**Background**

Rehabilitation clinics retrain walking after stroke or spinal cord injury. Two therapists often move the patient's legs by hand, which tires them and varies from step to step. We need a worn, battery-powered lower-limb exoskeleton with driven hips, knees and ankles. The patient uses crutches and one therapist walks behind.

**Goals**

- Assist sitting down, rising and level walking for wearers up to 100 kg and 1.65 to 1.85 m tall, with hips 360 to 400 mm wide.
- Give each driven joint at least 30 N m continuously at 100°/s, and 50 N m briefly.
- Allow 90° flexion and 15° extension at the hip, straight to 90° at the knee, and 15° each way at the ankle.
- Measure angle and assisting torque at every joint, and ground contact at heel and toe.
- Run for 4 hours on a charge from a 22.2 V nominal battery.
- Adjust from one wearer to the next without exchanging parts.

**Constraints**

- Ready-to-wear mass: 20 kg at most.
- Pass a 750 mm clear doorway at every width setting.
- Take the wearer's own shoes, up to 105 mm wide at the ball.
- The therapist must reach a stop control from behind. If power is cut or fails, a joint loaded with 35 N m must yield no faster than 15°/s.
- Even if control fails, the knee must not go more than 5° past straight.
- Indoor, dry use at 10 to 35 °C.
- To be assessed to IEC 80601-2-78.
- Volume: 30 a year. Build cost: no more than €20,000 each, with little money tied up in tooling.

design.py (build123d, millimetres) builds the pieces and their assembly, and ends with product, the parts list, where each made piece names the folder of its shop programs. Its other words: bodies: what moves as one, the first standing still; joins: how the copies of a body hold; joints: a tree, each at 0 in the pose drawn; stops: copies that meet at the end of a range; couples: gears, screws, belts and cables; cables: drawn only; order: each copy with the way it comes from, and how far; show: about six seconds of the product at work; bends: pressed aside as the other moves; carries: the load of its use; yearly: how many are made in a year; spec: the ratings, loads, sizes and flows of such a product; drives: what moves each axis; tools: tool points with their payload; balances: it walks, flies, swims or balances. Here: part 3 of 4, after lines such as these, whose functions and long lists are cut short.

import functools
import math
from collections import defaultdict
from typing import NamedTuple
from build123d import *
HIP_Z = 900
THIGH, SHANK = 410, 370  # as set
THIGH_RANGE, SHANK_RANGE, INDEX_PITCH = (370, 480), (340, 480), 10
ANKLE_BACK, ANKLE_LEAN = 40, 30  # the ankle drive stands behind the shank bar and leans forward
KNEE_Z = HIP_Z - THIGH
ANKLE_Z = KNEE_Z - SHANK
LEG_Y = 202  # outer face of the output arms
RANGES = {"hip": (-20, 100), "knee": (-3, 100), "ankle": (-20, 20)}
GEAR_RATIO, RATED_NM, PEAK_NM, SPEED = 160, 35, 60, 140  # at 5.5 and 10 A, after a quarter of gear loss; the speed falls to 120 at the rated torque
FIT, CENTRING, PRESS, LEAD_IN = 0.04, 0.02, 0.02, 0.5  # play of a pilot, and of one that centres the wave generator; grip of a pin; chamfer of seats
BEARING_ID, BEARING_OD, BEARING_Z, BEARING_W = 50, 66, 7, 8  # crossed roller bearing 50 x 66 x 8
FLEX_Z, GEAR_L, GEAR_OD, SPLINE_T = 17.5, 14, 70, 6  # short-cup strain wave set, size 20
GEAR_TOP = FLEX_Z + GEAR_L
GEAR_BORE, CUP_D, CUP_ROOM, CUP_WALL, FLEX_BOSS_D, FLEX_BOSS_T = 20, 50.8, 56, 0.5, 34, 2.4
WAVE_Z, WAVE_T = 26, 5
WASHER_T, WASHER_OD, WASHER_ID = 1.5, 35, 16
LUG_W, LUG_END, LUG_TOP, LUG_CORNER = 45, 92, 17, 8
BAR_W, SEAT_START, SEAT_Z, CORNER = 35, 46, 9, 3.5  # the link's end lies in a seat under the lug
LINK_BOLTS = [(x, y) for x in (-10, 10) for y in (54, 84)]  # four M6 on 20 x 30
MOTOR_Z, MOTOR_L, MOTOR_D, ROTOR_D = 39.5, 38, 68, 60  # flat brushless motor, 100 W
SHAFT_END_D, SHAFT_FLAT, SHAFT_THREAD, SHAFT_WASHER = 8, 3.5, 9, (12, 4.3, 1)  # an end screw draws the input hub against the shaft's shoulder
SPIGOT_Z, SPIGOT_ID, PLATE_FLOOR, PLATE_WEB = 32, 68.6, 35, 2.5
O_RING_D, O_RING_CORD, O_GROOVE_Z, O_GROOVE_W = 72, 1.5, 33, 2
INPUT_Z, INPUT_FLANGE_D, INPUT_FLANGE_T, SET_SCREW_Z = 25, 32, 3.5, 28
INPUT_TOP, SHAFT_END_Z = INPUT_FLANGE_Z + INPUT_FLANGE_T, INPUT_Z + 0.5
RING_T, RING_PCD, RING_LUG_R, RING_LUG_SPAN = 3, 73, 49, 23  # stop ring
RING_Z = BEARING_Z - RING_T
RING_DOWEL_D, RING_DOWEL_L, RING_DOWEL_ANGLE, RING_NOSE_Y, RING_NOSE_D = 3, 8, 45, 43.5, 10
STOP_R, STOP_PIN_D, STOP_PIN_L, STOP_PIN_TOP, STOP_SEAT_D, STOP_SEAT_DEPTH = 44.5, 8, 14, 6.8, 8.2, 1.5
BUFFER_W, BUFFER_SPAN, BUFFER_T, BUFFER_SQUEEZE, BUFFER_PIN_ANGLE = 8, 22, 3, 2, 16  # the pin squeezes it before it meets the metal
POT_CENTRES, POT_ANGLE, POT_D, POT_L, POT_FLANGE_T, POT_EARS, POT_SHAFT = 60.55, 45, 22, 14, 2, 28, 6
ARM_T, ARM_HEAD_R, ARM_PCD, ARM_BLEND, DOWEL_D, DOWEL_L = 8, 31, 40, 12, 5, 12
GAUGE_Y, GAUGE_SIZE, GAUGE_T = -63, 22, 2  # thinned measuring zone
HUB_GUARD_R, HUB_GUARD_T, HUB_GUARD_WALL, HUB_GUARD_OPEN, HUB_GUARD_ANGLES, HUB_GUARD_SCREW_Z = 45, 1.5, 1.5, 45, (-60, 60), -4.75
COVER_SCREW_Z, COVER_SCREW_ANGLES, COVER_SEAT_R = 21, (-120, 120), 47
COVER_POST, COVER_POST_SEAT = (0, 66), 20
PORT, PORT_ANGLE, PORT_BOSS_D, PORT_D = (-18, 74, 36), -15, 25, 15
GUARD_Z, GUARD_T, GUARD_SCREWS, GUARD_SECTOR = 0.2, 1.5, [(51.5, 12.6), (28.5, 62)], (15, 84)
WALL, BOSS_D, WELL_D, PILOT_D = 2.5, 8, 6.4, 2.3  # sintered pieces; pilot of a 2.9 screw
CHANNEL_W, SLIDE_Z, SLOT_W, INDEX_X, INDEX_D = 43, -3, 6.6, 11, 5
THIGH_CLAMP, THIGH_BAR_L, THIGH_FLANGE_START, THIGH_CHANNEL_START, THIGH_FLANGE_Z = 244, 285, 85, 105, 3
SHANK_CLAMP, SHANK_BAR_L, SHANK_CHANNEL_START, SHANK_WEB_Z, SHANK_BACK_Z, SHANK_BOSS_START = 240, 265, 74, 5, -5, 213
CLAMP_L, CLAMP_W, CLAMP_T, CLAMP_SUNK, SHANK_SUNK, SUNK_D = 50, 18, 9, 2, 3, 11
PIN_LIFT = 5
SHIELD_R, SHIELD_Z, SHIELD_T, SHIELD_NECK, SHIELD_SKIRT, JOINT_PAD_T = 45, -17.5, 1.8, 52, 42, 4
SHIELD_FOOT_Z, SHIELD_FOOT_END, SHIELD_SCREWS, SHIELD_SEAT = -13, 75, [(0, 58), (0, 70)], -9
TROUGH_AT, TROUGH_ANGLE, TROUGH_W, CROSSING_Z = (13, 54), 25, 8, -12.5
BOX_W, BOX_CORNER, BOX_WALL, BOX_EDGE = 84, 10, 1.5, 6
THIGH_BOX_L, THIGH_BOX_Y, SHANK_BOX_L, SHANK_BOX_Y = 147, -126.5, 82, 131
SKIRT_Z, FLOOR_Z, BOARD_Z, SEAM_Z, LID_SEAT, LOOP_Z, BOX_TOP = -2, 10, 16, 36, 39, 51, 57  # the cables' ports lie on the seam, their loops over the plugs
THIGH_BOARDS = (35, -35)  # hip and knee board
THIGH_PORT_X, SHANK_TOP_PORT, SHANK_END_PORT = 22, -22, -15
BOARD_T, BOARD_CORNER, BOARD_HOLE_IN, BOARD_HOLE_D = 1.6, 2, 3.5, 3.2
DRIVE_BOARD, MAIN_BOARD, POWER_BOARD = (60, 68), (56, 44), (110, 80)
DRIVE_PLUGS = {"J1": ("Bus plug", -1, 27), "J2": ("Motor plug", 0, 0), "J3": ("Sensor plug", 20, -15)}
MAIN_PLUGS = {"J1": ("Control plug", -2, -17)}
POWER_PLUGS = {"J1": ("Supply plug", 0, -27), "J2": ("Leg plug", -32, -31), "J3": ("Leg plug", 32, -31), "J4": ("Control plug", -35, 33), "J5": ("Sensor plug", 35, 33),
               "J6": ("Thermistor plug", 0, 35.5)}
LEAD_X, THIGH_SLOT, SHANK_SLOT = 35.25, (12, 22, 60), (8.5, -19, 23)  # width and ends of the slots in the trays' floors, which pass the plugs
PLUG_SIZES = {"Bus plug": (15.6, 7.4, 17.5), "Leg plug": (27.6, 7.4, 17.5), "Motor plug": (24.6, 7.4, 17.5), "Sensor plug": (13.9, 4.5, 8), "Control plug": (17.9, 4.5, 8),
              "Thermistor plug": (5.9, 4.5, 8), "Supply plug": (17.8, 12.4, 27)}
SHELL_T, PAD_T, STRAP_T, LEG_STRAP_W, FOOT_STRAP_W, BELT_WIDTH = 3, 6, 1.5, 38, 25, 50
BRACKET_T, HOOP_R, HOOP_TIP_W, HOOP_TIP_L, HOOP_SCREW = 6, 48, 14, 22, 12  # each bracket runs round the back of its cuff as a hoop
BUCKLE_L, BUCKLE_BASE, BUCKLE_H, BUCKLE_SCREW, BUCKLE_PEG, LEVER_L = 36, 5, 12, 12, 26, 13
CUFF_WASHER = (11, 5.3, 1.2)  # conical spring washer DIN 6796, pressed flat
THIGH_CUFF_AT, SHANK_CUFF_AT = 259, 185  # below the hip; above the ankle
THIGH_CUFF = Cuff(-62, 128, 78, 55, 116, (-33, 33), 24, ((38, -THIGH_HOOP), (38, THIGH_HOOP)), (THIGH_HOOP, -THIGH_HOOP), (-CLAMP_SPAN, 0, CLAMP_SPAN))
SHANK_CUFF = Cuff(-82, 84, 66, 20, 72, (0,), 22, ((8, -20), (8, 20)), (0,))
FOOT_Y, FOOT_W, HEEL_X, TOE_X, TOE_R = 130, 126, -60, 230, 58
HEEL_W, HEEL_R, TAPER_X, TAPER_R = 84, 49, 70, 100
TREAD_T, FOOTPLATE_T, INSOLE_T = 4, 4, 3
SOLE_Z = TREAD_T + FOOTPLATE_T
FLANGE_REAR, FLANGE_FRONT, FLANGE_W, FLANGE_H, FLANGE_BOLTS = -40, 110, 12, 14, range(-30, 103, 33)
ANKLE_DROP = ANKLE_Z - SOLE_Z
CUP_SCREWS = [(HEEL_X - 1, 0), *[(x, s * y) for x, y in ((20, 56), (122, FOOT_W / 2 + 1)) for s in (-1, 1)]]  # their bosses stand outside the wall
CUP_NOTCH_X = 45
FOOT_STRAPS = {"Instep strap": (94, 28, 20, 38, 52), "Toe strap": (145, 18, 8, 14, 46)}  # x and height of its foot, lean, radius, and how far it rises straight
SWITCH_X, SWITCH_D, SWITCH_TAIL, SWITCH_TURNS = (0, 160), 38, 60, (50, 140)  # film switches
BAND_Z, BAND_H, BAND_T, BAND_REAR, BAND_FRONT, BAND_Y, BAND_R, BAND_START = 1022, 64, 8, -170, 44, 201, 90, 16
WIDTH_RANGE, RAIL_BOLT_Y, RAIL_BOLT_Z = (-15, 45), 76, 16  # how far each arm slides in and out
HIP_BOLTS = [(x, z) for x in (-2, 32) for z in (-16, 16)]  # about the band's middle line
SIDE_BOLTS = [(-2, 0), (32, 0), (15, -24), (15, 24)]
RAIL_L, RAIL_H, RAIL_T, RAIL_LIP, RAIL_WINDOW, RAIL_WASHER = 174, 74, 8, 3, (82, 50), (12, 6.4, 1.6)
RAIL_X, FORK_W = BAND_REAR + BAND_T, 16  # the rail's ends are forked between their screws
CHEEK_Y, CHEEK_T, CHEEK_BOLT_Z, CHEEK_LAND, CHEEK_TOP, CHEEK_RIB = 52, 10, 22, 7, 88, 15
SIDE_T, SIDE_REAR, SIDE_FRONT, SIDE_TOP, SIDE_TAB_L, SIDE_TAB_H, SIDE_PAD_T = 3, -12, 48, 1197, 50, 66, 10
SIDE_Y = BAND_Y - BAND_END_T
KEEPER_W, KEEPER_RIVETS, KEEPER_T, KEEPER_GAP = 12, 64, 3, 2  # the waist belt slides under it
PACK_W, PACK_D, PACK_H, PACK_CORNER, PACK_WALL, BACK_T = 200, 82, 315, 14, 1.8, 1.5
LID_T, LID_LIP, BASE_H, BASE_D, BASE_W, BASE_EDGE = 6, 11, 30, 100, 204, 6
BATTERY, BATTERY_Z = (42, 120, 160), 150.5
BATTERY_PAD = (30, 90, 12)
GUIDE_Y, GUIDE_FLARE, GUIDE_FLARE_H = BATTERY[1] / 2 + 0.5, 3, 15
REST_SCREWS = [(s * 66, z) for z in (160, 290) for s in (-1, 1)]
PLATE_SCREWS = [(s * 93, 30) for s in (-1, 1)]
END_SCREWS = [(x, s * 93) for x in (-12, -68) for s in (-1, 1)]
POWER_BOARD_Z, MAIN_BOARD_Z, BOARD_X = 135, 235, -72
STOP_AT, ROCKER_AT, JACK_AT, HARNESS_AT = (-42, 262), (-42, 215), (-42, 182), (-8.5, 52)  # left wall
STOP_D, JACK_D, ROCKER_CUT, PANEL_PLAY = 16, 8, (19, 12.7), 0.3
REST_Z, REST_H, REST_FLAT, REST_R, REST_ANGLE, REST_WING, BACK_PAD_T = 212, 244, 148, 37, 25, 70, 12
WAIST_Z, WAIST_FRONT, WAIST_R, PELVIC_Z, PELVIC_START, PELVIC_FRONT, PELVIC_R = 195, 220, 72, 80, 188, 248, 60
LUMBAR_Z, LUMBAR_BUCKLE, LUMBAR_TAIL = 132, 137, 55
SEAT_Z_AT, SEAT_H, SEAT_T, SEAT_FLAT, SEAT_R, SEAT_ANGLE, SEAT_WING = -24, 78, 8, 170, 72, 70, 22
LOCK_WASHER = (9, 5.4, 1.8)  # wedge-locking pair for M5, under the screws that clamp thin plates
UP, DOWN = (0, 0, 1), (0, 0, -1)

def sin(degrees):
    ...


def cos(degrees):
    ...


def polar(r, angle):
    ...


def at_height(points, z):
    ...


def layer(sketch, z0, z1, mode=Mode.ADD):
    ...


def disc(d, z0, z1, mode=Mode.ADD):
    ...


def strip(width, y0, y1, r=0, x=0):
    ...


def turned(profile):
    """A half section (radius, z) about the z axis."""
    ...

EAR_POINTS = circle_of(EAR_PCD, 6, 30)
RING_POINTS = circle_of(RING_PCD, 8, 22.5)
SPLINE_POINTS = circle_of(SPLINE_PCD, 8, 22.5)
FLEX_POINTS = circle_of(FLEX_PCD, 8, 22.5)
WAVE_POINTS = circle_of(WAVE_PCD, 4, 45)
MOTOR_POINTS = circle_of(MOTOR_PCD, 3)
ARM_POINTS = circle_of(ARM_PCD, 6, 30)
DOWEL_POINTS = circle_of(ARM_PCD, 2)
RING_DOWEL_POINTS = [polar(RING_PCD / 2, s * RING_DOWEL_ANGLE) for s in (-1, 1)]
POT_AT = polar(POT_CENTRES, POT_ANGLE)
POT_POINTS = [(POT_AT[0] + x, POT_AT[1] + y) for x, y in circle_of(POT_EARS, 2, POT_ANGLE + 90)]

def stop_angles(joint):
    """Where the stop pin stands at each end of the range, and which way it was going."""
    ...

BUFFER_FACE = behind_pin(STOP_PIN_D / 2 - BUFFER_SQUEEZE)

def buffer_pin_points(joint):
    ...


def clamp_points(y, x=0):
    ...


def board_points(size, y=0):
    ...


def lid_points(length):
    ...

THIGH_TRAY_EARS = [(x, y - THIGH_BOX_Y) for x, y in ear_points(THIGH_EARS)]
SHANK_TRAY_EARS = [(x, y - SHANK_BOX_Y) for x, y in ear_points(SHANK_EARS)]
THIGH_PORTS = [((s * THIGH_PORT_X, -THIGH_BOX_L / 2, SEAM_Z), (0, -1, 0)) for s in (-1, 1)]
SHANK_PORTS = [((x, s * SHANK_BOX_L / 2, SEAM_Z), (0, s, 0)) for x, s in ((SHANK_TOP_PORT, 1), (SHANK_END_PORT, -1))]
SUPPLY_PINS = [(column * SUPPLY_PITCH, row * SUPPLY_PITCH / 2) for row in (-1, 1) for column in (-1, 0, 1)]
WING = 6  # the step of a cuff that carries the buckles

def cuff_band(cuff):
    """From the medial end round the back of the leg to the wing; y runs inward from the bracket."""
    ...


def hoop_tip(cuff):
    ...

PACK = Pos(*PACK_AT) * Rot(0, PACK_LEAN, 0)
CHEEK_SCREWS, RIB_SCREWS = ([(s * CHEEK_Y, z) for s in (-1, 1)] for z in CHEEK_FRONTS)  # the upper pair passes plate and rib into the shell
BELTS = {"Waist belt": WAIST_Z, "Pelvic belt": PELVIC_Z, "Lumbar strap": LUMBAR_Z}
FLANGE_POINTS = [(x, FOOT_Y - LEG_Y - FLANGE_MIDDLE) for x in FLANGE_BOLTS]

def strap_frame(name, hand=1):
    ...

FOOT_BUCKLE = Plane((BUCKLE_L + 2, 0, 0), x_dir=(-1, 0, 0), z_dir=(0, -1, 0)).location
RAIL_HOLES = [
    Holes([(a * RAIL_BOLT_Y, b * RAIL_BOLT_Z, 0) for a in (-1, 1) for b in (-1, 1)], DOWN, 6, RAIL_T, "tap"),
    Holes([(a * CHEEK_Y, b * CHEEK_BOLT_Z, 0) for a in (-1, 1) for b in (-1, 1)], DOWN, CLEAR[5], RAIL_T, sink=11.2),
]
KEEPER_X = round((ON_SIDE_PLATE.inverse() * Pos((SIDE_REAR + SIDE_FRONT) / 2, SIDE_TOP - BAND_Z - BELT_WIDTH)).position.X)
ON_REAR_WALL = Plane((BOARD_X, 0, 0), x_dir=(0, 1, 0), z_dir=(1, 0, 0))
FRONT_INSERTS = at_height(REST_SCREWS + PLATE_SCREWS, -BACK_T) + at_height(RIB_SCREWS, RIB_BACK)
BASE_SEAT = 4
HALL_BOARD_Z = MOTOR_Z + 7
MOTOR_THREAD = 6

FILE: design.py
def make_main_switch():
    with BuildPart() as part:
        layer(strip(7.8, -2.4, 2.4), -17, -11)
        layer(strip(ROCKER_CUT[0], -ROCKER_CUT[1] / 2, ROCKER_CUT[1] / 2), -11, 0)
        layer(strip(21, -7.5, 7.5), 0, 2)
        with BuildSketch(Plane.XZ):
            Polygon((-8, 2), (8, 2), (8, 5), (-8, 3), align=None)
        extrude(amount=5, both=True)
    return part.part


def make_charge_socket():
    return turned([(0, -13), (3.25, -13), (3.25, -8), (JACK_D / 2, -8), (JACK_D / 2, 0), (5, 0), (5, 2), (2.8, 2), (2.8, -7), (0, -7)])


# ======== Standard parts

CAP_HEAD, BUTTON_HEAD, SUNK_HEAD, PAN_HEAD = {3: 5.5, 4: 7, 5: 8.5, 6: 10}, {3: 5.7, 4: 7.6, 5: 9.5, 6: 10.5}, {4: 8.96, 5: 11.2}, {2.9: (5.5, 2.4), 3.5: (6.6, 2.9)}
KEYS = {3: (2.5, 2), 4: (3, 2.5), 5: (4, 3), 6: (5, 4)}


def screw(standard, d, length):
    r = d / 2
    shank = [(0, -length), (0.78 * r, -length), (r, 0.12 * d - length)]
    if standard == "TAPPING":
        across, top = PAN_HEAD[d]
        profile, key = [(0, -length), (0.1 * d, -length), (r, 0.8 * d - length), (r, 0), (across / 2, 0), (across / 2, 0.58 * top), (0.33 * across, top), (0, top)], 2
    elif standard == "ISO4762":
        top, key = d, KEYS[d][0]
        profile = [*shank, (r, 0), (CAP_HEAD[d] / 2, 0), (CAP_HEAD[d] / 2, 0.9 * d), (0.45 * CAP_HEAD[d], d), (0, d)]
    elif standard == "ISO7380":
        top, key, head = 0.55 * d, KEYS[d][1], BUTTON_HEAD[d] / 2
        profile = [*shank, (r, 0), (head, 0), (head, 0.15 * top), (0.8 * head, 0.6 * top), (0.5 * head, top), (0, top)]
    elif standard == "ISO10642":
        top, key = 0, KEYS[d][1]
        profile = [*shank, (r, r - SUNK_HEAD[d] / 2), (SUNK_HEAD[d] / 2, 0), (0, 0)]
    else:
        top, key = 0, d / 2
        profile = [*shank, (r, 0), (0, 0)]
    with BuildPart() as part:
        add(turned(profile))
        with BuildSketch(Plane.XY.offset(top)):
            RegularPolygon(key / 2, 6, major_radius=False)
        extrude(amount=-0.4 * d, mode=Mode.SUBTRACT)
    return part.part


def nut(d, flats, height):
    with BuildPart() as part:
        with BuildSketch():
            RegularPolygon(flats / 2, 6, major_radius=False)
        extrude(amount=height)
        disc(d, 0, height, Mode.SUBTRACT)
    return part.part


def dowel(d, length):
    r, c = d / 2, min(d / 10, LEAD_IN)
    return turned([(0, 0), (r - c, 0), (r, c), (r, length - c), (r - c, length), (0, length)])


def rivet(grip):
    head = [(2, 0), (3.5, 0), (2.9, 1.3), (1.6, 2.1), (0, 2.4)]
    return turned([*head, *[(r, -grip - z) for r, z in head[::-1]]])


# Machine screws are of class 12.9 and set with medium threadlocker, which also seals the motor's three; the length clamps' have a nylon patch.
# The screws in the ABS of the cuffs and the back rest, and all buckle screws, have a nylon patch too and go in dry: threadlocker cracks ABS.
# The arm screws clamp the bearing against the output hub's thin shoulder, and are tightened to 3 N m.
SCREWS = {
    "Ring screw": ("ISO7380", 3, 8), "Spline screw": ("ISO4762", 3, 12), "Flexspline screw": ("ISO7380", 4, 12), "Motor screw": ("ISO10642", 4, 10),
    "Set screw": ("ISO4026", 4, 6), "Plate screw": ("ISO4762", 3, 10), "Sensor screw": ("ISO7380", 3, 5), "Arm screw": ("ISO10642", 4, 16),
    "Link screw": ("ISO4762", 6, 16), "Cover screw": ("ISO7380", 3, 12), "Thigh clamp screw": ("ISO4762", 6, 30), "Shank clamp screw": ("ISO4762", 6, 20),
    "Tray screw": ("ISO7380", 3, 16), "Tapping screw": ("TAPPING", 2.9, 9.5), "Side screw": ("ISO7380", 5, 10), "Cuff screw": ("ISO7380", 5, 10),
    "Buckle screw": ("ISO7380", 4, 8), "Foot screw": ("ISO7380", 5, 12), "Heel screw": ("TAPPING", 3.5, 16), "Hip screw": ("ISO7380", 5, 16),
    "Rail screw": ("ISO4762", 6, 20), "Cheek screw": ("ISO7380", 5, 12), "Pack screw": ("ISO7380", 4, 10), "Shaft screw": ("ISO7380", 4, 8),
    "Rail cheek screw": ("ISO10642", 5, 16), "Rib screw": ("ISO7380", 4, 25),
}

# ======== Where each copy stands, what holds it, and how it comes in

places, bodies, spots = defaultdict(list), defaultdict(list), {}
joins, joints, couples, drives, stops, bends, cables = [], [], [], [], [], [], []
TURN_OVER = Rot(0, 180, 0)
LINKS = ("thigh", "lower thigh", "shank", "lower shank", "foot")


def put(piece, place, body="pelvis"):
    places[piece].append(place)
    copy = f"{piece}-{len(places[piece])}"
    bodies[body].append(copy)
    spots[copy] = place
    return copy


def put_at(piece, frame, points, body="pelvis", way=UP):
    """A copy at each point of the frame, its z axis along way."""
    return [put(piece, frame * Plane(point, z_dir=way).location, body) for point in points]


def spot(frame, *point):
    return [round(v, 3) for v in (frame * Pos(*point)).position]


def heading(frame, way):
    return [round(v, 5) for v in (frame * Pos(*way)).position - frame.position]


def step(copies, frame=Location(), way=UP, travel=130):
    return {"put": [copies] if isinstance(copies, str) else list(copies), "from": heading(frame, way), "travel": travel}


def locked(piece, frame, points, way=UP, travel=130, body="pelvis", washer=("Lock washer", LOCK_WASHER)):
    """The steps of screws on their washers. points lie on the face that they clamp."""
    kind, (_, _, thickness) = washer
    heads = [Vector(point) + Vector(way) * thickness for point in points]
    return [step(put_at(name, frame, at, body, way), frame, way, travel) for name, at in ((kind, points), (piece, heads))]


def own_axis(copy, way=UP, travel=40):
    return step(copy, spots[copy], way, travel)


def threaded(copy):
    return {"put": [copy], "in_place": "threaded"}


def group(name, steps):
    return {"group": name, "steps": steps}


def flat(frame, hand, z0, thickness):
    """A flat piece that lies on z0, turned over for the other hand."""
    return frame * (Pos(0, 0, z0) if hand > 0 else Pos(0, 0, z0 + thickness) * TURN_OVER)


def leg_frame(hand, x, z, lean=0):
    """hand: 1 on the right, -1 on the left. x of this frame times hand points forward."""
    return Pos(x, -hand * LEG_Y, z) * Rot(0, lean, 0) * Rot(0, 0, 90 - 90 * hand) * Rot(90, 0, 0)


def wire(d, *points):
    """points: (body, frame, place in the frame, direction in the frame)."""
    cables.append({"d": d, "finish": "black rubber", "through": [[body, spot(frame, *at), heading(frame, Vector(way).normalized())] for body, frame, at, way in points]})

def drive(side, joint, frame, egg_side, upper, lower, arm, arm_frame, link, link_frame):
    """One joint between its upper link and its output arm. Gives the steps that build it, and its two links."""
    name = f"{side} {joint}"
    rotor, sensor = f"{name} rotor", f"{name} sensor"
    housing, plate_, stator = (put(piece, frame, upper) for piece in ("Housing", "Motor plate", "Motor stator"))
    outer, spline, seal = (put(piece, frame, upper) for piece in ("Bearing outer ring", "Circular spline", "Shaft seal"))
    inner, hub, pulley_ring, flexspline = (put(piece, arm_frame, lower) for piece in ("Bearing inner ring", "Output hub", "Pulley ring", "Flexspline"))
    bell, input_hub, wave = (put(piece, frame, rotor) for piece in ("Motor rotor", "Input hub", "Wave generator"))
    washer = put("Flexspline washer", arm_frame * Pos(0, 0, FLEX_Z + FLEX_BOSS_T), lower)
    o_ring = put("O-ring", frame * Pos(0, 0, O_GROOVE_Z + O_GROOVE_W / 2), upper)
    stop_ring = put(f"{joint.title()} stop ring", flat(frame, egg_side, RING_Z, RING_T), upper)
    buffers = [put("Stop buffer", flat(frame * Rot(0, 0, -egg_side * (a + way * BUFFER_FACE)), egg_side * way, RING_Z - BUFFER_T, BUFFER_T), upper) for a, way in stop_angles(joint)]
    buffer_pins = put_at("Buffer pin", frame, [(egg_side * x, y, RING_Z - BUFFER_T) for x, y in buffer_pin_points(joint)], upper)
    ring_dowels = put_at("Ring dowel", frame, at_height(RING_DOWEL_POINTS, RING_Z), upper)
    swung = frame * Rot(0, 0, (1 - egg_side) * POT_ANGLE)
    pot, belt = put("Potentiometer", swung, upper), put("Sensor belt", swung, upper)
    shaft, pulley = (put(piece, swung * Pos(*POT_AT), sensor) for piece in ("Potentiometer shaft", "Sensor pulley"))
    cover = put("Cover A" if egg_side > 0 else "Cover B", frame, upper)
    guard = put("Belt guard", flat(frame, egg_side, GUARD_Z - GUARD_T, GUARD_T), upper)
    arm, link = put(arm, arm_frame, lower), put(link, link_frame, upper)
    pin = put("Stop pin", arm_frame * Pos(0, -STOP_R, STOP_PIN_TOP - STOP_PIN_L), lower)
    hub_guard = put("Hub guard", arm_frame, lower)
    guard_screws = [put_at("Sensor screw", arm_frame, [(*polar(ARM_HEAD_R + HUB_GUARD_WALL, a), HUB_GUARD_SCREW_Z)], lower, (*polar(1, a), 0))[0] for a in HUB_GUARD_ANGLES]
    gauge = put("Gauge bridge", arm_frame * Pos(0, 0, -GAUGE_T), lower)
    dowels = put_at("Dowel", arm_frame, at_height(DOWEL_POINTS, -DOWEL_L / 2), lower)
    set_screw = put_at("Set screw", frame, [(0, SHAFT_FLAT + SCREWS["Set screw"][2], SET_SCREW_Z)], rotor, (0, 1, 0))[0]
    cover_screws = [put_at("Cover screw", frame, [(*polar(COVER_SEAT_R, a), COVER_SCREW_Z)], upper, (*polar(1, a), 0))[0] for a in COVER_SCREW_ANGLES]
    port = frame * Plane((egg_side * PORT[0], *PORT[1:]), z_dir=(*polar(1, egg_side * PORT_ANGLE), 0)).location
    if joint == "knee":
        socket, socket_nut = put("Drive socket", port, upper), put("Socket nut", port * Pos(0, 0, -WALL - 2.5), upper)
        port_steps = [own_axis(socket), {"put": [socket_nut], "path": [heading(port, (0, 0, -PORT_BOSS_D)), heading(frame, (0, 0, -60))]}, own_axis(put("Drive plug", port, upper))]
    else:
        port_steps = [own_axis(eye := put("Cover grommet", port, upper))]
        joins.append([eye, cover, "snap"])
    joins.extend([[pin, arm, "press"], [gauge, arm, "glue"], [seal, plate_, "press"], [pulley, shaft, "glue"], [pulley_ring, hub, "glue"],
                  *[[d, hub, "press"] for d in dowels], *[[d, housing, "press"] for d in ring_dowels],
                  *[[d, stop_ring, "press"] for d in buffer_pins], *[[b, stop_ring, "glue"] for b in buffers]])
    shield_steps = []
    if joint != "ankle":
        shield, pad = put("Joint shield", frame, upper), put("Joint pad", frame * Pos(0, 0, SHIELD_Z - SHIELD_T - JOINT_PAD_T), upper)
        joins.append([pad, shield, "glue"])
        shield_steps = [step(shield, frame, DOWN), step(put_at("Cover screw", frame, at_height(SHIELD_SCREWS, SHIELD_SEAT), upper, DOWN), frame, DOWN), step(pad, frame, DOWN)]
    steps = [
        group(f"{name} hub", [step(hub), step(dowels, arm_frame, DOWN)]),
        group(f"{name} motor", [
            step(plate_), step(seal, frame, DOWN), step([stator, bell], frame),
            step(put_at("Motor screw", frame, at_height(MOTOR_POINTS, PLATE_FLOOR), upper, DOWN), frame, DOWN),
            step(o_ring, frame, DOWN), step(input_hub, frame, DOWN), step(put("Shaft washer", frame * Pos(0, 0, INPUT_Z - SHAFT_WASHER[2]), rotor), frame, DOWN),
            step(put_at("Shaft screw", frame, [(0, 0, INPUT_Z - SHAFT_WASHER[2])], rotor, DOWN), frame, DOWN), own_axis(set_screw, travel=60), step(wave, frame, DOWN),
            step(put_at("Ring screw", frame, at_height(WAVE_POINTS, WAVE_Z), rotor, DOWN), frame, DOWN)]),
        group(f"{name} arm", [step(arm), step(pin, frame), step(gauge, frame), step(hub_guard, frame), *map(own_axis, guard_screws)]),
        group(f"{name} stops", [step(stop_ring), step(buffer_pins, frame, DOWN), step(buffers, frame, DOWN)]),
        group(f"{name} cover", [step(cover), *port_steps]),
        group(f"{name} drive", [
            step(housing), step(ring_dowels, frame, DOWN), step([outer, inner], frame, DOWN), step(f"@{name} stops", frame, DOWN),
            step(put_at("Ring screw", frame, at_height(RING_POINTS, RING_Z), upper, DOWN), frame, DOWN),
            step(f"@{name} hub", frame), step(pulley_ring, frame, DOWN), step(spline, frame),
            step(put_at("Spline screw", frame, at_height(SPLINE_POINTS, GEAR_TOP), upper), frame), step(flexspline, frame), step(washer, frame),
            step(put_at("Flexspline screw", arm_frame, at_height(FLEX_POINTS, FLEX_Z + FLEX_BOSS_T + WASHER_T), lower), frame),
            step(f"@{name} motor", frame), step(put_at("Plate screw", frame, at_height(EAR_POINTS, MOTOR_Z), upper), frame),
            step([pot, shaft], frame), step(pulley, frame, DOWN), step(belt, frame, DOWN),
            step(put_at("Sensor screw", swung, at_height(POT_POINTS, BEARING_Z + POT_FLANGE_T), upper), frame),
            step(f"@{name} arm", frame, DOWN), step(put_at("Arm screw", arm_frame, at_height(ARM_POINTS, -ARM_T), lower, DOWN), frame, DOWN),
            step(link, frame, DOWN), step(put_at("Link screw", frame, at_height(LINK_BOLTS, LUG_TOP), upper), frame),
            step(f"@{name} cover", frame), *map(own_axis, cover_screws),
            step(put_at("Ring screw", frame, at_height([COVER_POST], COVER_POST_SEAT), upper), frame), step(guard, frame, DOWN),
            step(put_at("Tapping screw", frame, [(egg_side * x, y, GUARD_Z - GUARD_T) for x, y in GUARD_SCREWS], upper, DOWN), frame, DOWN), *shield_steps]),
    ]
    axis, at = [0, 1 if joint == "knee" else -1, 0], spot(frame, 0, 0, BEARING_Z + BEARING_W / 2)
    joints.extend([{"name": name, "type": "hinge", "on": upper, "moves": lower, "at": at, "axis": axis, "range": list(RANGES[joint])},
                   {"name": rotor, "type": "hinge", "on": upper, "moves": rotor, "at": spot(frame, 0, 0, HALL_BOARD_Z), "axis": axis},
                   {"name": sensor, "type": "hinge", "on": upper, "moves": sensor, "at": spot(swung, *POT_AT, BEARING_Z + POT_FLANGE_T), "axis": axis}])
    couples.extend([{"follows": rotor, "drive": name, "ratio": -GEAR_RATIO, "between": [wave, flexspline], "unit": True},
                    {"follows": sensor, "drive": name, "between": [pulley, pulley_ring], "belt": belt}])
    drives.append({"joint": name, "by": [stator, bell], "rated": RATED_NM, "peak": PEAK_NM, "speed": SPEED, "brake": False})
    stops.extend({"joint": name, "at": end, "between": [pin, stop_ring]} for end in RANGES[joint])
    bends.extend([b, pin] for b in buffers)
    return steps, arm, link


def plugged_board(piece, frame, size, plugs, body="pelvis", way_out=((0, 0, 130),)):
    """Gives the group that builds the board, and the steps that screw it in."""
    board = put(piece, frame, body)
    sockets = [put(kind, frame * Pos(x, y, BOARD_T), body) for kind, x, y in plugs.values()]
    joins.extend([socket, board, "solder"] for socket in sockets)
    return group(board, [step(board), step(sockets, frame)]), [{"put": [f"@{board}"], "path": [heading(frame, move) for move in way_out]}, step(put_at("Tapping screw", frame, at_height(board_points(size), BOARD_T), body), frame)]


def board_box(link, frame, hand, length, boards, ears, ports, body):
    """link: the first words of the tray's and the lid's names. Gives the groups that are built aside, and the steps on the bar."""
    groups, steps = [], [step(put(f"{link} tray", frame, body), frame), step(put_at("Tray screw", frame, at_height(ears, FLOOR_Z + BOX_WALL), body), frame)]
    for y in boards:
        aside, fitting = plugged_board("Drive board", frame * Pos(0, y, BOARD_Z), DRIVE_BOARD, DRIVE_PLUGS, body)
        groups.append(aside)
        steps += fitting
    eyes = [put_at("Grommet", frame, [(hand * x, y, z)], body, (hand * a, b, c))[0] for (x, y, z), (a, b, c) in ports]
    return groups, [*steps, step(eyes, frame), step(put(f"{link} lid", frame, body), frame), step(put_at("Tapping screw", frame, at_height(lid_points(length), LID_SEAT), body), frame)]


def buckled(size, frame, strap, anchor, body="pelvis"):
    """A strap between its buckle and the slot in its anchor. frame lies on the wall's outer face."""
    buckle, lever = put(f"{size} buckle", frame, body), put(f"{size} buckle lever", frame, body)
    screw_ = put_at("Buckle screw", frame, [(BUCKLE_SCREW, 0, -SHELL_T)], body, DOWN)[0]
    joins.extend([[strap, buckle, "clamp"], [strap, anchor, "sew"]])
    return [step([buckle, lever], frame, UP, 60), own_axis(screw_), threaded(strap)]


def cuffed(link, bracket, cuff, hand, z, body):
    """Gives the group that builds the cuff, and the step that brings it to its bar."""
    upright = Pos(0, -hand * (LEG_Y - ARM_T - BRACKET_T), z)
    frame, hoop = upright * Rot(90 - 90 * hand, 0, 0), upright * Pos(0, 0, cuff.hoops[0]) * Rot(90 - 90 * hand, 0, 0)
    shell, pad = put(f"{link} cuff", frame, body), put(f"{link} pad", frame, body)
    joins.append([pad, shell, "glue"])  # by hook-and-loop tape: it pulls off the screws
    tip_x, tip_y = hoop_tip(cuff)
    steps = [step(shell), step(put(bracket, hoop, body), frame, (-1, 0, 0))]
    for points, way in (([(x, SHELL_T, up) for x, up in cuff.screws], (0, 1, 0)), ([(tip_x, tip_y - SHELL_T, 0)], (0, -1, 0))):
        steps += [step(put_at("Cuff sleeve", hoop, points, body, way), frame, way, 40), *locked("Cuff screw", hoop, points, way, 40, body, ("Cuff spring washer", CUFF_WASHER))]
    for up in cuff.straps:
        steps += buckled("Leg", frame * cuff_band(cuff).plane(WING, 2, up, SHELL_T).location, put(f"{link} strap", frame * Pos(0, 0, up), body), shell, body)
    return group(shell, [*steps, step(pad, frame, UP, 150)]), step(f"@{shell}", frame, (0, 1, 0), 30)


def length_lock(name, frame, body, outer, inner, lengths, as_set, slide):
    """The index plunger of a telescopic link, and the two slides that it brings."""
    place = frame * Pos(INDEX_X, 0, 0)
    case, pin = put("Plunger body", place, body), put("Plunger pin", place, f"{name} index pin")
    joints.extend([{"name": f"{name} index pin", "type": "slide", "on": body, "moves": f"{name} index pin", "at": spot(place, 0, 0, 0), "axis": heading(frame, UP),
                    "range": [0, PIN_LIFT], "holds_by": [pin, case]},
                   {"name": f"{name} length", "type": "slide", "on": outer, "moves": inner, "at": spot(frame, 0, 0, -CLAMP_T), "axis": list(DOWN),
                    "range": [length - as_set for length in lengths], "after": {f"{name} index pin": PIN_LIFT}, "holds_by": [pin, slide], "lifted": True}])  # the clamp's two screws are slackened first and hold it too
    return step([case, pin], frame)


def shod(side, hand):
    """Gives the steps that build the foot, and the step of its screws."""
    body, frame = f"{side} foot", Pos(-ANKLE_BACK, -hand * FOOT_Y, 0)
    lying = lambda z0, t: frame * (Pos(0, 0, z0) if hand > 0 else Pos(0, 0, z0 + t) * Rot(180, 0, 0))
    sole = frame * Pos(0, 0, SOLE_Z)
    footplate, tread = put("Footplate", lying(TREAD_T, FOOTPLATE_T), body), put("Tread", lying(0, TREAD_T), body)
    cup, insole = put("Heel cup", sole, body), put("Insole", sole, body)
    switches = [put("Foot switch", sole * Pos(x, 0) * Rot(0, 0, -hand * turn), body) for x, turn in zip(SWITCH_X, SWITCH_TURNS)]
    joins.extend([piece, footplate, "glue"] for piece in (tread, insole, *switches))
    steps = [step(footplate), step(tread, way=DOWN), step(switches), step(insole), step(cup), step(put_at("Heel screw", frame, at_height(CUP_SCREWS, TREAD_T), body, DOWN), way=DOWN)]
    for name in FOOT_STRAPS:
        place = sole * strap_frame(name, hand)
        steps += buckled("Foot", place * FOOT_BUCKLE, put(name, place, body), cup, body)
    return group(body, steps), footplate, step(put_at("Foot screw", frame, [(x, hand * y, TREAD_T) for x, y in FLANGE_POINTS], body, DOWN), way=DOWN)


def leg(side, hand):
    """Gives the steps that build a leg aside, and its footplate."""
    thigh, slide, shank, channel, foot = (f"{side} {link}" for link in LINKS)
    hip, knee, ankle = leg_frame(hand, 0, HIP_Z), leg_frame(hand, 0, KNEE_Z), leg_frame(hand, -ANKLE_BACK, ANKLE_Z)
    hip_steps, _, _ = drive(side, "hip", hip, -hand, "pelvis", thigh, "Thigh bar", hip, f"{side.title()} hip bracket", hip)
    knee_steps, knee_arm, thigh_slide = drive(side, "knee", knee, hand, slide, shank, "Knee arm", knee, "Thigh slide", knee)
    ankle_steps, _, _ = drive(side, "ankle", leg_frame(hand, -ANKLE_BACK, ANKLE_Z, ANKLE_LEAN), hand, channel, foot, f"{side.title()} ankle bracket", ankle, f"{side.title()} shank bar", ankle)
    upper_box, lower_box = hip * Pos(0, THIGH_BOX_Y), ankle * Pos(hand * ANKLE_BACK, SHANK_BOX_Y)
    upper_groups, upper_steps = board_box("Thigh", upper_box, hand, THIGH_BOX_L, THIGH_BOARDS, THIGH_TRAY_EARS, THIGH_PORTS, thigh)
    lower_groups, lower_steps = board_box(f"{side.title()} shank", lower_box, hand, SHANK_BOX_L, (0,), SHANK_TRAY_EARS, SHANK_PORTS, channel)
    thigh_cuff, thigh_cuff_step = cuffed("Thigh", "Thigh cuff bracket", THIGH_CUFF, hand, HIP_Z - THIGH_CUFF_AT, thigh)
    shank_cuff, shank_cuff_step = cuffed("Shank", f"{side.title()} shank cuff bracket", SHANK_CUFF, hand, ANKLE_Z + SHANK_CUFF_AT, channel)
    foot_group, footplate, foot_screws = shod(side, hand)
    upper_clamp, lower_clamp = hip * Pos(0, -THIGH_CLAMP, SEAT_Z + CLAMP_T), ankle * Pos(hand * ANKLE_BACK, SHANK_CLAMP, CLAMP_T)
    clamp = put("Length clamp", upper_clamp * Pos(0, 0, -CLAMP_T), thigh)
    steps = [
        step(f"@{side} hip drive"), step(f"@{side} knee drive", hip), step(clamp, hip), thigh_cuff_step,
        step(put_at("Thigh clamp screw", upper_clamp, at_height(clamp_points(0), -CLAMP_SUNK), thigh), hip),
        length_lock(f"{side} thigh", upper_clamp, thigh, thigh, slide, THIGH_RANGE, THIGH, thigh_slide), *upper_steps,
        step(f"@{side} ankle drive", hip), shank_cuff_step, step(put_at("Shank clamp screw", lower_clamp, at_height(clamp_points(0), -SHANK_SUNK), channel), hip),
        length_lock(f"{side} shank", lower_clamp, channel, shank, channel, SHANK_RANGE, SHANK, knee_arm), *lower_steps,
        step(f"@{foot}", hip, DOWN, 40), foot_screws]
    return [*hip_steps, *knee_steps, *ankle_steps, *upper_groups, *lower_groups, thigh_cuff, shank_cuff, foot_group, group(f"{side} leg", steps)], footplate


def pack():
    """Gives the groups that are built aside, the steps that build the pelvic frame's middle and the pack on it, the back rest, and the steps of the pads."""
    rail = Plane((RAIL_X, 0, BAND_Z), x_dir=(0, -1, 0), z_dir=(-1, 0, 0)).location
    front, wall = PACK * Plane.YZ.location, lambda x, z, s=1: PACK * Plane((x, s * PACK_W / 2, z), x_dir=(1, 0, 0), z_dir=(0, s, 0)).location
    shell = put("Pack shell", PACK)
    inserts = [put_at("Insert", front, FRONT_INSERTS), put_at("Insert", PACK, at_height(END_SCREWS, PACK_H)), put_at("Insert", PACK, at_height(END_SCREWS, 0), way=DOWN)]
    eyes = [put("Pack grommet", wall(*HARNESS_AT, s)) for s in (-1, 1)]
    button, rocker, jack = put("Stop button", wall(*STOP_AT)), put("Main switch", wall(*ROCKER_AT)), put("Charge socket", wall(*JACK_AT))
    nuts = [put(piece, wall(*at) * Pos(0, 0, -PACK_WALL) * TURN_OVER) for piece, at in (("Button nut", STOP_AT), ("Jack nut", JACK_AT))]
    joins.extend([*[[i, shell, "press"] for some in inserts for i in some], [rocker, shell, "snap"]])  # the knurled inserts are melted in
    boards = [plugged_board(piece, PACK * ON_REAR_WALL.location * Pos(0, z), size, plugs, way_out=((0, 0, 3), (0, way * PACK_H, 0))) for piece, z, size, plugs, way in
              (("Power board", POWER_BOARD_Z, POWER_BOARD, POWER_PLUGS, -1), ("Main board", MAIN_BOARD_Z, MAIN_BOARD, MAIN_PLUGS, 1))]
    groups = [*[aside for aside, _ in boards], group("pack", [
        step(shell), *[step(some, spots[some[0]], UP, 30) for some in inserts], *[s for _, fitting in boards for s in fitting], step(eyes, front), *map(own_axis, (button, rocker, jack)),
        *[{"put": [n], "path": [heading(spots[n], (0, 0, 29)), heading(PACK, (100, 0, 0))]} for n in nuts]])]
    battery_at = PACK * Pos(-BATTERY[0] / 2 - BACK_T - 0.5, 0)
    lid_, battery_pad = put("Pack lid", PACK), put("Battery pad", battery_at * Pos(0, 0, PACK_H + LID_T - PACK_WALL - BATTERY_PAD[2]))
    joins.append([battery_pad, lid_, "glue"])
    groups.append(group("pack lid", [step(lid_), step(battery_pad, PACK, DOWN)]))
    rest, back_pad, seat_pad, plate_ = put("Back rest", PACK * Pos(0, 0, REST_Z)), put("Back pad", PACK * Pos(0, 0, REST_Z)), put("Seat pad", PACK * Pos(0, 0, SEAT_Z_AT)), put("Back plate", front * Pos(0, 0, -BACK_T))
    joins.extend([[back_pad, rest, "glue"], [seat_pad, plate_, "glue"]])  # by hook-and-loop tape: the back pad pulls off the service window
    steps = [
        step(put("Cross rail", rail)), step([put("Rail cheek", Pos(RAIL_X + RAIL_T, s * CHEEK_Y, BAND_Z) * Rot(90, 0, 0)) for s in (-1, 1)], rail, DOWN),
        step(put_at("Rail cheek screw", rail, RAIL_HOLES[1].mouths), rail), step(plate_, front),
        *locked("Cheek screw", front, at_height(CHEEK_SCREWS, 0)), step("@pack", front, DOWN), step(put_at("Rib screw", front, at_height(RIB_SCREWS, 0)), front),
        step(put_at("Pack screw", front, at_height(PLATE_SCREWS, 0)), front), step(rest, front), step(put_at("Pack screw", front, at_height(REST_SCREWS, SHELL_T)), front),
        step(put("Battery", battery_at * Pos(0, 0, BATTERY_Z)), PACK, UP, 200), step("@pack lid", PACK),
        step(put_at("Pack screw", PACK, at_height(END_SCREWS, PACK_H + LID_T - 2)), PACK), step(put("Pack base", PACK), PACK, DOWN),
        step(put_at("Pack screw", PACK, at_height(END_SCREWS, -BASE_SEAT), way=DOWN), PACK, DOWN)]
    return groups, steps, rest, [step(back_pad, front, UP, 40), step(seat_pad, front, UP, 40)]


def hung(side, hand, rest):
    """Gives the steps that hang a leg on the pelvic frame and fit its belts and pad, and the two belt halves that meet in a clasp."""
    # The width is set with a key: the arm's two screws are slackened and it slides on its slots, so it is no joint
    frame, over = leg_frame(hand, 0, BAND_Z), Rot(90 - 90 * hand, 0, 0)
    inner, rail_bolts = SIDE_Y - LEG_Y - SIDE_T, [(BAND_REAR, -hand * RAIL_BOLT_Y, BAND_Z + s * RAIL_BOLT_Z) for s in (-1, 1)]
    side_plate, pad = put("Side plate", flat(frame, hand, inner, SIDE_T)), put("Side pad", flat(frame, hand, inner - SIDE_PAD_T, SIDE_PAD_T))
    waist, pelvic, lumbar = (put(piece, PACK * Pos(0, 0, z) * over) for piece, z in BELTS.items())
    on_plate = lambda x, z, way: PACK * Plane((x, -hand * SIDE_Y, z), x_dir=(way, 0, 0), z_dir=(0, -hand, 0)).location
    keeper = put("Belt keeper", on_plate(KEEPER_X, WAIST_Z, 1))
    rivets = put_at("Rivet", spots[keeper], [(0, s * KEEPER_RIVETS / 2, KEEPER_T) for s in (-1, 1)])
    joins.extend([[pad, side_plate, "glue"], [waist, rest, "sew"], [pelvic, side_plate, "linked"], *[[rivet_, keeper, "stake"] for rivet_ in rivets]])  # the pad by hook-and-loop tape
    *buckle_steps, lumbar_step = buckled("Belt", on_plate(LUMBAR_BUCKLE, LUMBAR_Z, -1), lumbar, rest)
    bolts, side_bolts = ([(hand * x, z) for x, z in points] for points in (HIP_BOLTS, SIDE_BOLTS))
    return [group(side_plate, [step(side_plate), step(keeper, frame), *[own_axis(r, travel=12) for r in rivets], *buckle_steps]),
            step(put("Pelvic arm", Pos(0, 0, BAND_Z) * over), frame), step(put_at("Rail washer", Location(), rail_bolts, way=(-1, 0, 0)), way=(-1, 0, 0)),
            step(put_at("Rail screw", Pos(-RAIL_WASHER[2], 0, 0), rail_bolts, way=(-1, 0, 0)), way=(-1, 0, 0)),
            step(f"@{side} leg", frame, UP, 300), step(f"@{side_plate}", frame, DOWN, 20), step(put_at("Hip screw", frame, at_height(bolts, SEAT_Z)), frame),
            *locked("Side screw", frame, at_height(side_bolts, inner), DOWN, 30),
            threaded(waist), threaded(pelvic), lumbar_step, step(pad, frame, DOWN, 20)], (waist, pelvic)


SIDES = (("right", 1), ("left", -1))
order, pack_steps, back_rest, pad_steps = pack()
legs = [leg(*side) for side in SIDES]
hangings = [hung(*side, back_rest) for side in SIDES]
order += [*[s for steps, _ in legs for s in steps], *[steps[0] for steps, _ in hangings], *pack_steps, *[s for steps, _ in hangings for s in steps[1:]], *pad_steps]
for x, z, halves in zip((WAIST_FRONT, PELVIC_FRONT), (WAIST_Z, PELVIC_Z), zip(*[belts for _, belts in hangings])):
    clasp = put("Belt clasp", PACK * Pos(x, 0, z) * Plane.YZ.location)
    joins.extend([half, clasp, "clamp"] for half in halves)
    order.insert(order.index(threaded(halves[0])), step(clasp, PACK, (1, 0, 0)))

def harness(side, hand):
    """Points are given forward, up and outboard of a drive's axis. Jackets end short of the plugs, and the loose cores bend into them from above."""
    thigh, slide, shank, channel, foot = (f"{side} {link}" for link in LINKS)
    hip, knee, ankle = leg_frame(hand, 0, HIP_Z), leg_frame(hand, 0, KNEE_Z), leg_frame(hand, -ANKLE_BACK, ANKLE_Z)
    leaned, upper_box, lower_box = leg_frame(hand, -ANKLE_BACK, ANKLE_Z, ANKLE_LEAN), hip * Pos(0, THIGH_BOX_Y), ankle * Pos(hand * ANKLE_BACK, SHANK_BOX_Y)
    hip_board, knee_board = (upper_box * Pos(0, y) for y in THIGH_BOARDS)
    (_, outlet_y, outlet_z), gauge_z, cores = POWER_PLUGS["J3"], -0.2, 3

    def at(body, frame, x, y, z, *way):
        return body, frame, (hand * x, y, z), (hand * way[0], *way[1:])

    def back(point):
        return *point[:3], tuple(-v for v in point[3])

    def upper(*point):
        return at(thigh, upper_box, *point)

    def lower(*point):
        return at(channel, lower_box, *point)

    def in_pack(x, y, z, *way):
        return "pelvis", PACK, (x, -hand * y, z), (way[0], -hand * way[1], way[2])

    def plug(body, frame, name):
        kind, x, y = DRIVE_PLUGS[name]
        return body, frame, (x, y, BOARD_Z + BOARD_T + PLUG_SIZES[kind][2]), DOWN

    def port(body, frame, egg_side, out, way):
        return at(body, frame, egg_side * (PORT[0] + out * sin(PORT_ANGLE)), PORT[1] + out * cos(PORT_ANGLE), PORT[2], way * egg_side * sin(PORT_ANGLE), way * cos(PORT_ANGLE), 0)

    def motor(body, frame, *way):
        return at(body, frame, 0, MOTOR_D / 2 + 8, HALL_BOARD_Z - 2.5, *way)

    def through_the_shield(body, frame, s):
        """Down the front or the rear trough."""
        x, y, aside, down = s * TROUGH_AT[0], TROUGH_AT[1], -s * sin(TROUGH_ANGLE), -cos(TROUGH_ANGLE)
        return [at(body, frame, x - 8 * aside, y - 8 * down, SLIDE_Z - TROUGH_W / 2, aside, down, 0), at(body, frame, x + 4 * aside, y + 4 * down, SLIDE_Z - TROUGH_W / 2 - 0.5, aside, down, -0.2),
                at(body, frame, 5.5 * s, ARM_HEAD_R - 2, CROSSING_Z, -0.15 * s, -1, -0.05)]

    def into_thigh_box(s):
        """Past the hip's axis, round the bar's front or rear edge, and up through the tray's floor."""
        return [at(thigh, hip, 5 * s, 0, CROSSING_Z, 0.05 * s, -1, 0), at(thigh, hip, 20 * s, -47, CROSSING_Z - 0.3, 0.55 * s, -0.83, 0.08), at(thigh, hip, 32 * s, -70, -3, 0.22 * s, -0.72, 0.66),
                upper(LEAD_X * s, 41, FLOOR_Z + 7, 0, -0.55, 0.83)]

    def grommet_at(body, frame, x, y, way):
        return [at(body, frame, x, y + k * way, SEAM_Z, 0, way, 0) for k in (-4, 4)]

    def rolling_loop(s, y, width):
        """Over the boards and out of the thigh box. It rolls along the box as the thigh is set, and gives 70 and takes 40."""
        r, drop = width / 2, 4.5
        turn = [upper(s * (3.1 + r - r * cos(a)), y + r * sin(a), LOOP_Z - drop + drop * cos(a), s * r * sin(a), r * cos(a), -drop * sin(a)) for a in range(0, 181, 45)]
        return [*turn, *grommet_at(thigh, upper_box, s * THIGH_PORT_X, -THIGH_BOX_L / 2, -1)]

    # Bus: a trunk from the pack to the knee board, with a spliced drop to the hip board. Its bow inside the pelvic arm gives what the widest setting takes.
    splice, trunk_end = upper(-32, 24, 34, 0.3, -0.85, 0.42), upper(-23, 8, 38.5, 0.6, -0.78, 0.18)
    leaving = in_pack(-41, outlet_y + 9, POWER_BOARD_Z + outlet_z, 0.7, 0.7, -0.1)
    wire(cores + 1, in_pack(BOARD_X + BOARD_T + PLUG_SIZES["Leg plug"][2], outlet_y, POWER_BOARD_Z + outlet_z, 1, 0, 0), leaving)
    wire(8, leaving, in_pack(-24, 66, 83, 0.3, 0.3, -0.9), in_pack(HARNESS_AT[0], PACK_W / 2 - 4, HARNESS_AT[1], 0, 1, 0), in_pack(HARNESS_AT[0], PACK_W / 2 + 5, HARNESS_AT[1], 0, 1, 0),
         at("pelvis", hip, -118, 126, -58, 0.05, 0.2, 1), at("pelvis", hip, -88, 128, -17, 0.95, -0.1, 0.3), at("pelvis", hip, -38, 100, -13, 0.6, -0.8, 0.03),
         *through_the_shield("pelvis", hip, -1), *into_thigh_box(-1), splice)
    wire(8, splice, trunk_end)
    wire(cores, splice, upper(-19, 22, 43, 0.75, 0.6, 0.25), upper(-6, 52, 45, 0.4, 0.9, 0), plug(thigh, hip_board, "J1"))
    wire(cores, trunk_end, upper(-10, -3, 43.5, 0.85, -0.5, 0.1), plug(thigh, knee_board, "J1"))
    # On from the knee board's plug to the ankle board. This length also holds the screened cores of the knee's gauge; its coil in the shank box gives 110 and takes 30.
    onward = rolling_loop(1, 15, 32)
    coil = [lower((35 - a / 60) * cos(180 + a), (35 - a / 60) * sin(180 + a), LOOP_Z, sin(a), -cos(a), 0) for a in range(45, 541, 45)]
    wire(cores, back(plug(thigh, knee_board, "J1")), onward[0])
    wire(5.5, *onward, at(thigh, hip, 30, -250, 22, 0.15, -0.85, -0.5), at(slide, knee, 32, 105, -4, -0.15, -0.97, -0.15), *through_the_shield(slide, knee, 1),
         at(shank, knee, 0, 0, CROSSING_Z, -0.25, -1, 0), at(shank, knee, -20, -50, CROSSING_Z + 0.5, -0.42, -0.9, 0.1), lower(-31, 125, 12, 0, -0.87, 0.5),
         *grommet_at(channel, lower_box, SHANK_TOP_PORT, SHANK_BOX_L / 2, -1), lower(-33, 4, LOOP_Z - 5, -0.15, -0.93, 0.33), *coil)
    wire(cores, coil[-1], plug(channel, lower_box, "J1"))
    # Motors
    hip_end, knee_loop, ankle_start = upper(26, 12, 41, -0.55, -0.8, 0.2), rolling_loop(-1, -12, 34), lower(SHANK_END_PORT, 4 - SHANK_BOX_L / 2, SEAM_Z, 0, -1, 0)
    wire(6, port("pelvis", hip, -1, -6, 1), port("pelvis", hip, -1, 4, 1), at("pelvis", hip, 38, 95, 28, 0.8, 0.15, -0.58), at("pelvis", hip, 43, 85, 3, -0.5, -0.5, -0.7),
         *through_the_shield("pelvis", hip, 1), *into_thigh_box(1), hip_end)
    wire(cores, hip_end, upper(10, 8, 43, -0.7, 0.7, 0.1), upper(1, 26, 44, -0.2, 1, 0), plug(thigh, hip_board, "J2"))
    wire(cores, back(plug(thigh, knee_board, "J2")), knee_loop[0])
    wire(6, *knee_loop, at(thigh, hip, -32, -265, PORT[2], -0.05, -1, 0), port(slide, knee, 1, 34, -1))
    wire(cores, back(plug(channel, lower_box, "J2")), lower(-4, -10, 44, -0.5, -0.87, 0), ankle_start)
    wire(6, ankle_start, port(channel, leaned, 1, 4, -1), port(channel, leaned, 1, -6, -1))
    for body, frame, s in (("pelvis", hip, -1), (channel, leaned, 1)):
        wire(cores, port(body, frame, s, -6, -1), motor(body, frame, 0.4 * s, -1, 0.2))
    # The knee's socket has a slack pigtail in the cover's egg, so that it is plugged before the cover goes on
    wire(cores, port(slide, knee, 1, -12, -1), at(slide, knee, -3, 53, 32, 1, 0, -0.3), at(slide, knee, 26, 56, 27, 1, 0, 0), at(slide, knee, 45, 38, 28, 0.5, -0.85, 0.1),
         at(slide, knee, 47, 19, 35, -0.4, -0.6, 0.7), at(slide, knee, 34, 24, 45, -0.6, 0.8, 0), at(slide, knee, 14, 46, 45, -0.9, 0.4, 0), motor(slide, knee, -0.7, -0.7, 0))
    # The potentiometers' three cores branch off the motor cable at the motor's plug
    for body, frame, s in (("pelvis", hip, -1), (slide, knee, 1), (channel, leaned, 1)):
        wire(2, at(body, frame, s * (POT_AT[0] - 4), POT_AT[1] - 3, BEARING_Z + POT_L, -0.2 * s, 0.1, 1), at(body, frame, 27 * s, 43, 37, -0.75 * s, 0.1, 0.65),
             at(body, frame, 10 * s, MOTOR_D / 2 + 6.5, HALL_BOARD_Z - 2.5, -s, -0.3, 0.1))

    def up_to_sensor_plug(body, board, y):
        """Through the floor's slot beside the plug, and over the board."""
        return [(body, board, (LEAD_X + 2, y, FLOOR_Z + 1), UP), (body, board, (LEAD_X - 6, DRIVE_PLUGS["J3"][2], 34), (-1, -0.1, 0)), plug(body, board, "J3")]

    def round_the_arm(body, frame, s):
        """From the gauge round the arm's front or rear edge, and up toward the axis."""
        return [at(body, frame, 6 * s, GAUGE_Y, gauge_z, s, 0.1, 0.5), at(body, frame, 25 * s, -57, -3, 0.2 * s, 0.6, -0.77), at(body, frame, 17 * s, -32, -ARM_T - 2.6, -0.4 * s, 0.9, 0)]

    # Gauge bridges; the foot switches join the ankle's gauge cable at the gauge's terminals
    wire(2, (thigh, hip, (4, GAUGE_Y, gauge_z), (0.7, -0.5, 0.5)), (thigh, hip, (22, -80, 5), (0.6, -0.8, -0.1)), (thigh, hip, (33, -94, 2), (0.5, -0.85, 0)), *up_to_sensor_plug(thigh, hip_board, -10))
    wire(2, *round_the_arm(shank, knee, -1), at(shank, knee, -6, -14, CROSSING_Z + 0.5, 0.5, 0.85, -0.05))
    wire(2, back(onward[0]), upper(8 * hand, -20, 43, 0.4 * hand, -0.9, -0.2), plug(thigh, knee_board, "J3"))
    beside_the_bar = [at(channel, ankle, 40, 50, -ARM_T - 2.6, 0.85, 0.5, 0)] * (hand > 0)
    wire(3, *round_the_arm(foot, ankle, 1), at(channel, ankle, 8, 10, -ARM_T - 2.6, 0.15 * hand, 1, 0), *beside_the_bar, (channel, lower_box, (LEAD_X - 2, -SHANK_BOX_L / 2, -7), (0.25, 1, 0.1)),
         *up_to_sensor_plug(channel, lower_box, -13))
    for x, turn, lane in zip(SWITCH_X, SWITCH_TURNS, (-2, 2)):
        middle, wall = FOOT_Y - LEG_Y, FOOT_Y - LEG_Y + FOOT_W / 2
        along_the_wall = [at(foot, ankle, TAPER_X + k, 1.2 - ANKLE_DROP, wall - 9, -1, 0, 0) for k in (20, -15) if x > CUP_NOTCH_X]
        wire(1.5, at(foot, ankle, x + SWITCH_TAIL * cos(turn), 0.8 - ANKLE_DROP, middle + SWITCH_TAIL * sin(turn), cos(turn), 0, sin(turn)), *along_the_wall,
             at(foot, ankle, CUP_NOTCH_X + lane, 3.5 - ANKLE_DROP, wall - 5, -0.2, 0.45, 0.9), at(foot, ankle, CUP_NOTCH_X + lane, FLANGE_H - ANKLE_DROP, wall - 1, 0, 1, 0.1),
             at(foot, ankle, 32 + lane, lane - 80, 2, -0.75, 0.6, 0.25), at(foot, ankle, GAUGE_SIZE / 3, GAUGE_Y - 6 + lane, gauge_z, -0.85, 0.45, -0.2))


def pack_wiring():
    def at(x, y, z, *way):
        return "pelvis", PACK, (x, y, z), way

    def plug(plugs, board_z, name, aside, *way):
        kind, y, z = plugs[name]
        return at(BOARD_X + BOARD_T + PLUG_SIZES[kind][2], y + aside, board_z + z, *way)

    for y, up in SUPPLY_PINS:
        wire(3.4, at(-22 - up, y, BATTERY_Z, 0, 0, -1), plug(POWER_PLUGS, POWER_BOARD_Z + up, "J1", y, -1, 0, 0))
    wire(2, at(-33, 0, BATTERY_Z, 0, 0, -1), at(-42, 0, BATTERY_Z - 9, -1, 0, 0), at(-52, 0, BATTERY_Z + 6, 0, 0, 1), plug(POWER_PLUGS, POWER_BOARD_Z, "J6", 0, -1, 0, 0))
    wire(3, plug(POWER_PLUGS, POWER_BOARD_Z, "J4", 0, 1, 0, 0), at(-52, -19, 193, 0, 0.5, 0.85), plug(MAIN_PLUGS, MAIN_BOARD_Z, "J1", 0, -1, 0, 0))
    for pair, ((x, z), end) in enumerate(((ROCKER_AT, (17, 0, 0, 1, 0.3)), (STOP_AT, (24, -7, 0, 0.3, 1)), (JACK_AT, (13, 0, 0.3, 1, 0.2)))):
        for s in (-1, 1):
            wire(1.6, plug(POWER_PLUGS, POWER_BOARD_Z, "J5", 4 * pair - 4 + s, 1, 0.2, 0.1), at(-54 + s, GUIDE_Y + 1, (176, 179, 173)[pair], 0, 1, 0.5),
                 at(x + 2 * s, PACK_W / 2 - end[0], z + end[1], *end[2:]))


# Rails
#   22.2 V battery, 6S, 60 A through its own protection board; three 2.5 mm2 leads each way to the power board's keyed Mega-Fit plug (20 A a pin at the peak),
#   and its thermistor's pair to J6, for the charger.
#   Motor bus, one for each leg (16.5 A rated, 30 A peak): 30 A fuse, pre-charge resistor and 30 A relay on the power board; six pins each way in the leg plug,
#   2.5 mm2 each way in the 8 mm trunk. Each drive board takes its own 10 A off a splice, on two pins each way. Braking current flows back into the battery.
#   The trunk also holds the logic supply, the run line and the CAN pair, which ends in a resistor in the ankle board's bus plug.
#   Logic supply, 22.2 V, 2 A fuse, behind the main switch. It gives 5 V, 0.5 A on the power board (for the main board) and on each drive board, and 3.3 V, 0.6 A from that.
#   Run line, 22.2 V, 0.3 A: the logic supply behind the stop button and a switch that the main board closes only on a reset, and never while the charger is plugged in.
#   It feeds the coils of both leg relays, and on each drive board the 12 V gate supply and the coil of the relay that shorts the phases at rest.
#   Charge socket: 28 V from a mains adapter to the charger on the power board, which gives the battery 24.6 V (leaving room for braking current) and 2 A through a 3 A fuse.
# Consumers
#   Each motor (5.5 A, 10 A peak): three-phase bridge of its joint's drive board, plug J2, two cores a phase in the 6 mm motor cable.
#   Its Hall sensors, its thermistor and the joint's potentiometer: 5 V and five inputs of the same plug and cable.
#   Each gauge bridge: 3.3 V and the instrumentation amplifier of its joint's board, plug J3. Heel and toe switch: two inputs of the ankle board's J3.
#   Stop button, main switch and charge socket: two leads each to the power board's J5. The stop button, the main switch, the logic fuse and the battery's protection
#   each drop the run line: the gates go dead, the leg relays open and the phases are shorted with no power or software, so that a knee under 35 N m yields at
#   about 12 degrees a second. The main board's buzzer warns of a low battery and of a hot motor. There are no brakes and no fans.
pack_wiring()
for side in SIDES:
    harness(*side)


def made(name, material, finish):
    return {"folder": name.lower().replace(" ", "_"), "material": material, "finish": finish}


def bought(name, finish, grams, **more):
    return {"bought": name, "finish": finish, "grams": grams, **more}


def tapped(d, pitch, points, z0, z1, male=False):
    return [{"male": male, "d": d, "pitch": pitch, "from": [x, y, z0], "to": [x, y, z1]} for x, y in points]


BLACK, ANODISED, CLOTH, AL7075, AL6061 = "#1f1e26 plastic", "#1c1b22 anodised aluminium", "#26252c plastic", "aluminium 7075-T6", "aluminium 6061-T6"
MADE = [
    (AL7075, ANODISED, "Housing, Thigh bar, Thigh slide, Knee arm, Right shank bar, Left shank bar, Length clamp, Right hip bracket, Left hip bracket, Side plate, Back plate"),
    (AL7075, ANODISED, "Thigh cuff bracket, Right shank cuff bracket, Left shank cuff bracket"),
    (AL7075, "aluminium", "Motor plate, Input hub, Output hub, Pulley ring, Hip stop ring, Knee stop ring, Ankle stop ring, Pelvic arm, Footplate, Cross rail"),
    (AL7075, "aluminium", "Right ankle bracket, Left ankle bracket"),
    (AL6061, "aluminium", "Rail cheek"),
    ("stainless steel 304", "stainless steel", "Flexspline washer"),
    ("PA12", BLACK, "Cover A, Cover B, Thigh tray, Right shank tray, Left shank tray, Thigh lid, Right shank lid, Left shank lid, Heel cup, Hub guard, Joint shield, Belt keeper"),
    ("PA12", "#4b4a58 paint", "Pack shell, Pack lid"), ("PA12", "#149bb8 paint", "Pack base"),
    ("acetal (POM)", BLACK, "Belt guard"), ("ABS", BLACK, "Thigh cuff, Shank cuff, Back rest"),
    ("rubber", "black rubber", "Stop buffer, Tread"), ("foam", CLOTH, "Thigh pad, Shank pad, Back pad, Seat pad, Side pad, Joint pad, Battery pad, Insole"),
    ("fabric", CLOTH, "Thigh strap, Shank strap, Instep strap, Toe strap, Waist belt, Pelvic belt, Lumbar strap"),
    ("FR4", "green plastic", "Drive board, Main board, Power board"),
]
MOTOR = "flat brushless outer-rotor motor 24 V 100 W, 0.29 N m at 3740 rpm, with three Hall sensors and a winding thermistor"
GEAR = "strain wave reducer set, short cup, size 20, 160:1"
BEARING, POT, PLUNGER = "sealed crossed roller bearing 50 x 66 x 8", "precision potentiometer 10 kohm 340 deg, flanged", "spring index plunger M8x1 with 5 mm pin"
BELT_BUCKLE = f"nylon cam buckle clip for {LEG_STRAP_W} mm webbing, with M4 brass insert"
BOUGHT = {
    "Motor stator": bought(MOTOR, "aluminium", 270, threads=tapped(4, 0.7, MOTOR_POINTS, MOTOR_Z, MOTOR_Z + MOTOR_THREAD + 1)),
    "Motor rotor": bought(MOTOR, "steel", 200, threads=tapped(4, 0.7, [(0, 0)], SHAFT_END_Z, SHAFT_END_Z + SHAFT_THREAD)), "Shaft washer": bought("large washer ISO 7093 M4", "steel", 0.8),
    "Circular spline": bought(GEAR, "steel", 72), "Flexspline": bought(GEAR, "steel", 18), "Wave generator": bought(GEAR, "steel", 40),
    "Bearing outer ring": bought(BEARING, "steel", 45), "Bearing inner ring": bought(BEARING, "steel", 39),
    "Shaft seal": bought("shaft seal 10 x 17 x 3 NBR", "black rubber", 1, material="rubber NBR"), "O-ring": {"bought": "ORING 72x1.5", "material": "rubber NBR"},
    "Potentiometer": bought(POT, "#2450a0 plastic", 14), "Potentiometer shaft": bought(POT, "steel", 4),
    "Sensor pulley": bought("toothed pulley HTD 3M, 24 teeth, 6 mm D bore", "aluminium", 3), "Sensor belt": bought("toothed belt HTD 252-3M, 3 wide", "black rubber", 2, material="rubber"),
    "Gauge bridge": bought("strain gauge full bridge 350 ohm, potted", "black rubber", 2), "Dowel": {"bought": f"ISO2338 {DOWEL_D}x{DOWEL_L}"},
    "Stop pin": bought(f"hardened dowel pin ISO 8734, {STOP_PIN_D} m6 x {STOP_PIN_L}, 60 HRC", "steel", 5.5, material="bearing steel 100Cr6"),
    "Ring dowel": {"bought": f"ISO2338 {RING_DOWEL_D}x{RING_DOWEL_L}"}, "Buffer pin": {"bought": f"ISO2338 {RING_DOWEL_D}x{RING_T + BUFFER_T}"}, "Rail washer": {"bought": "ISO7089 M6"},
    "Plunger body": bought(PLUNGER, "stainless steel", 5, threads=tapped(8, 1, [(0, 0)], 0, -8, True)), "Plunger pin": bought(PLUNGER, "black plastic", 6),
    **{f"{size} buckle": bought(f"cam-lever buckle clip for {width} mm webbing, with M4 brass insert", "black plastic", grams, threads=tapped(4, 0.7, [(BUCKLE_SCREW, 0)], 0, BUCKLE_BASE)) for size, width, grams in (("Leg", LEG_STRAP_W, 12), ("Foot", FOOT_STRAP_W, 9))},
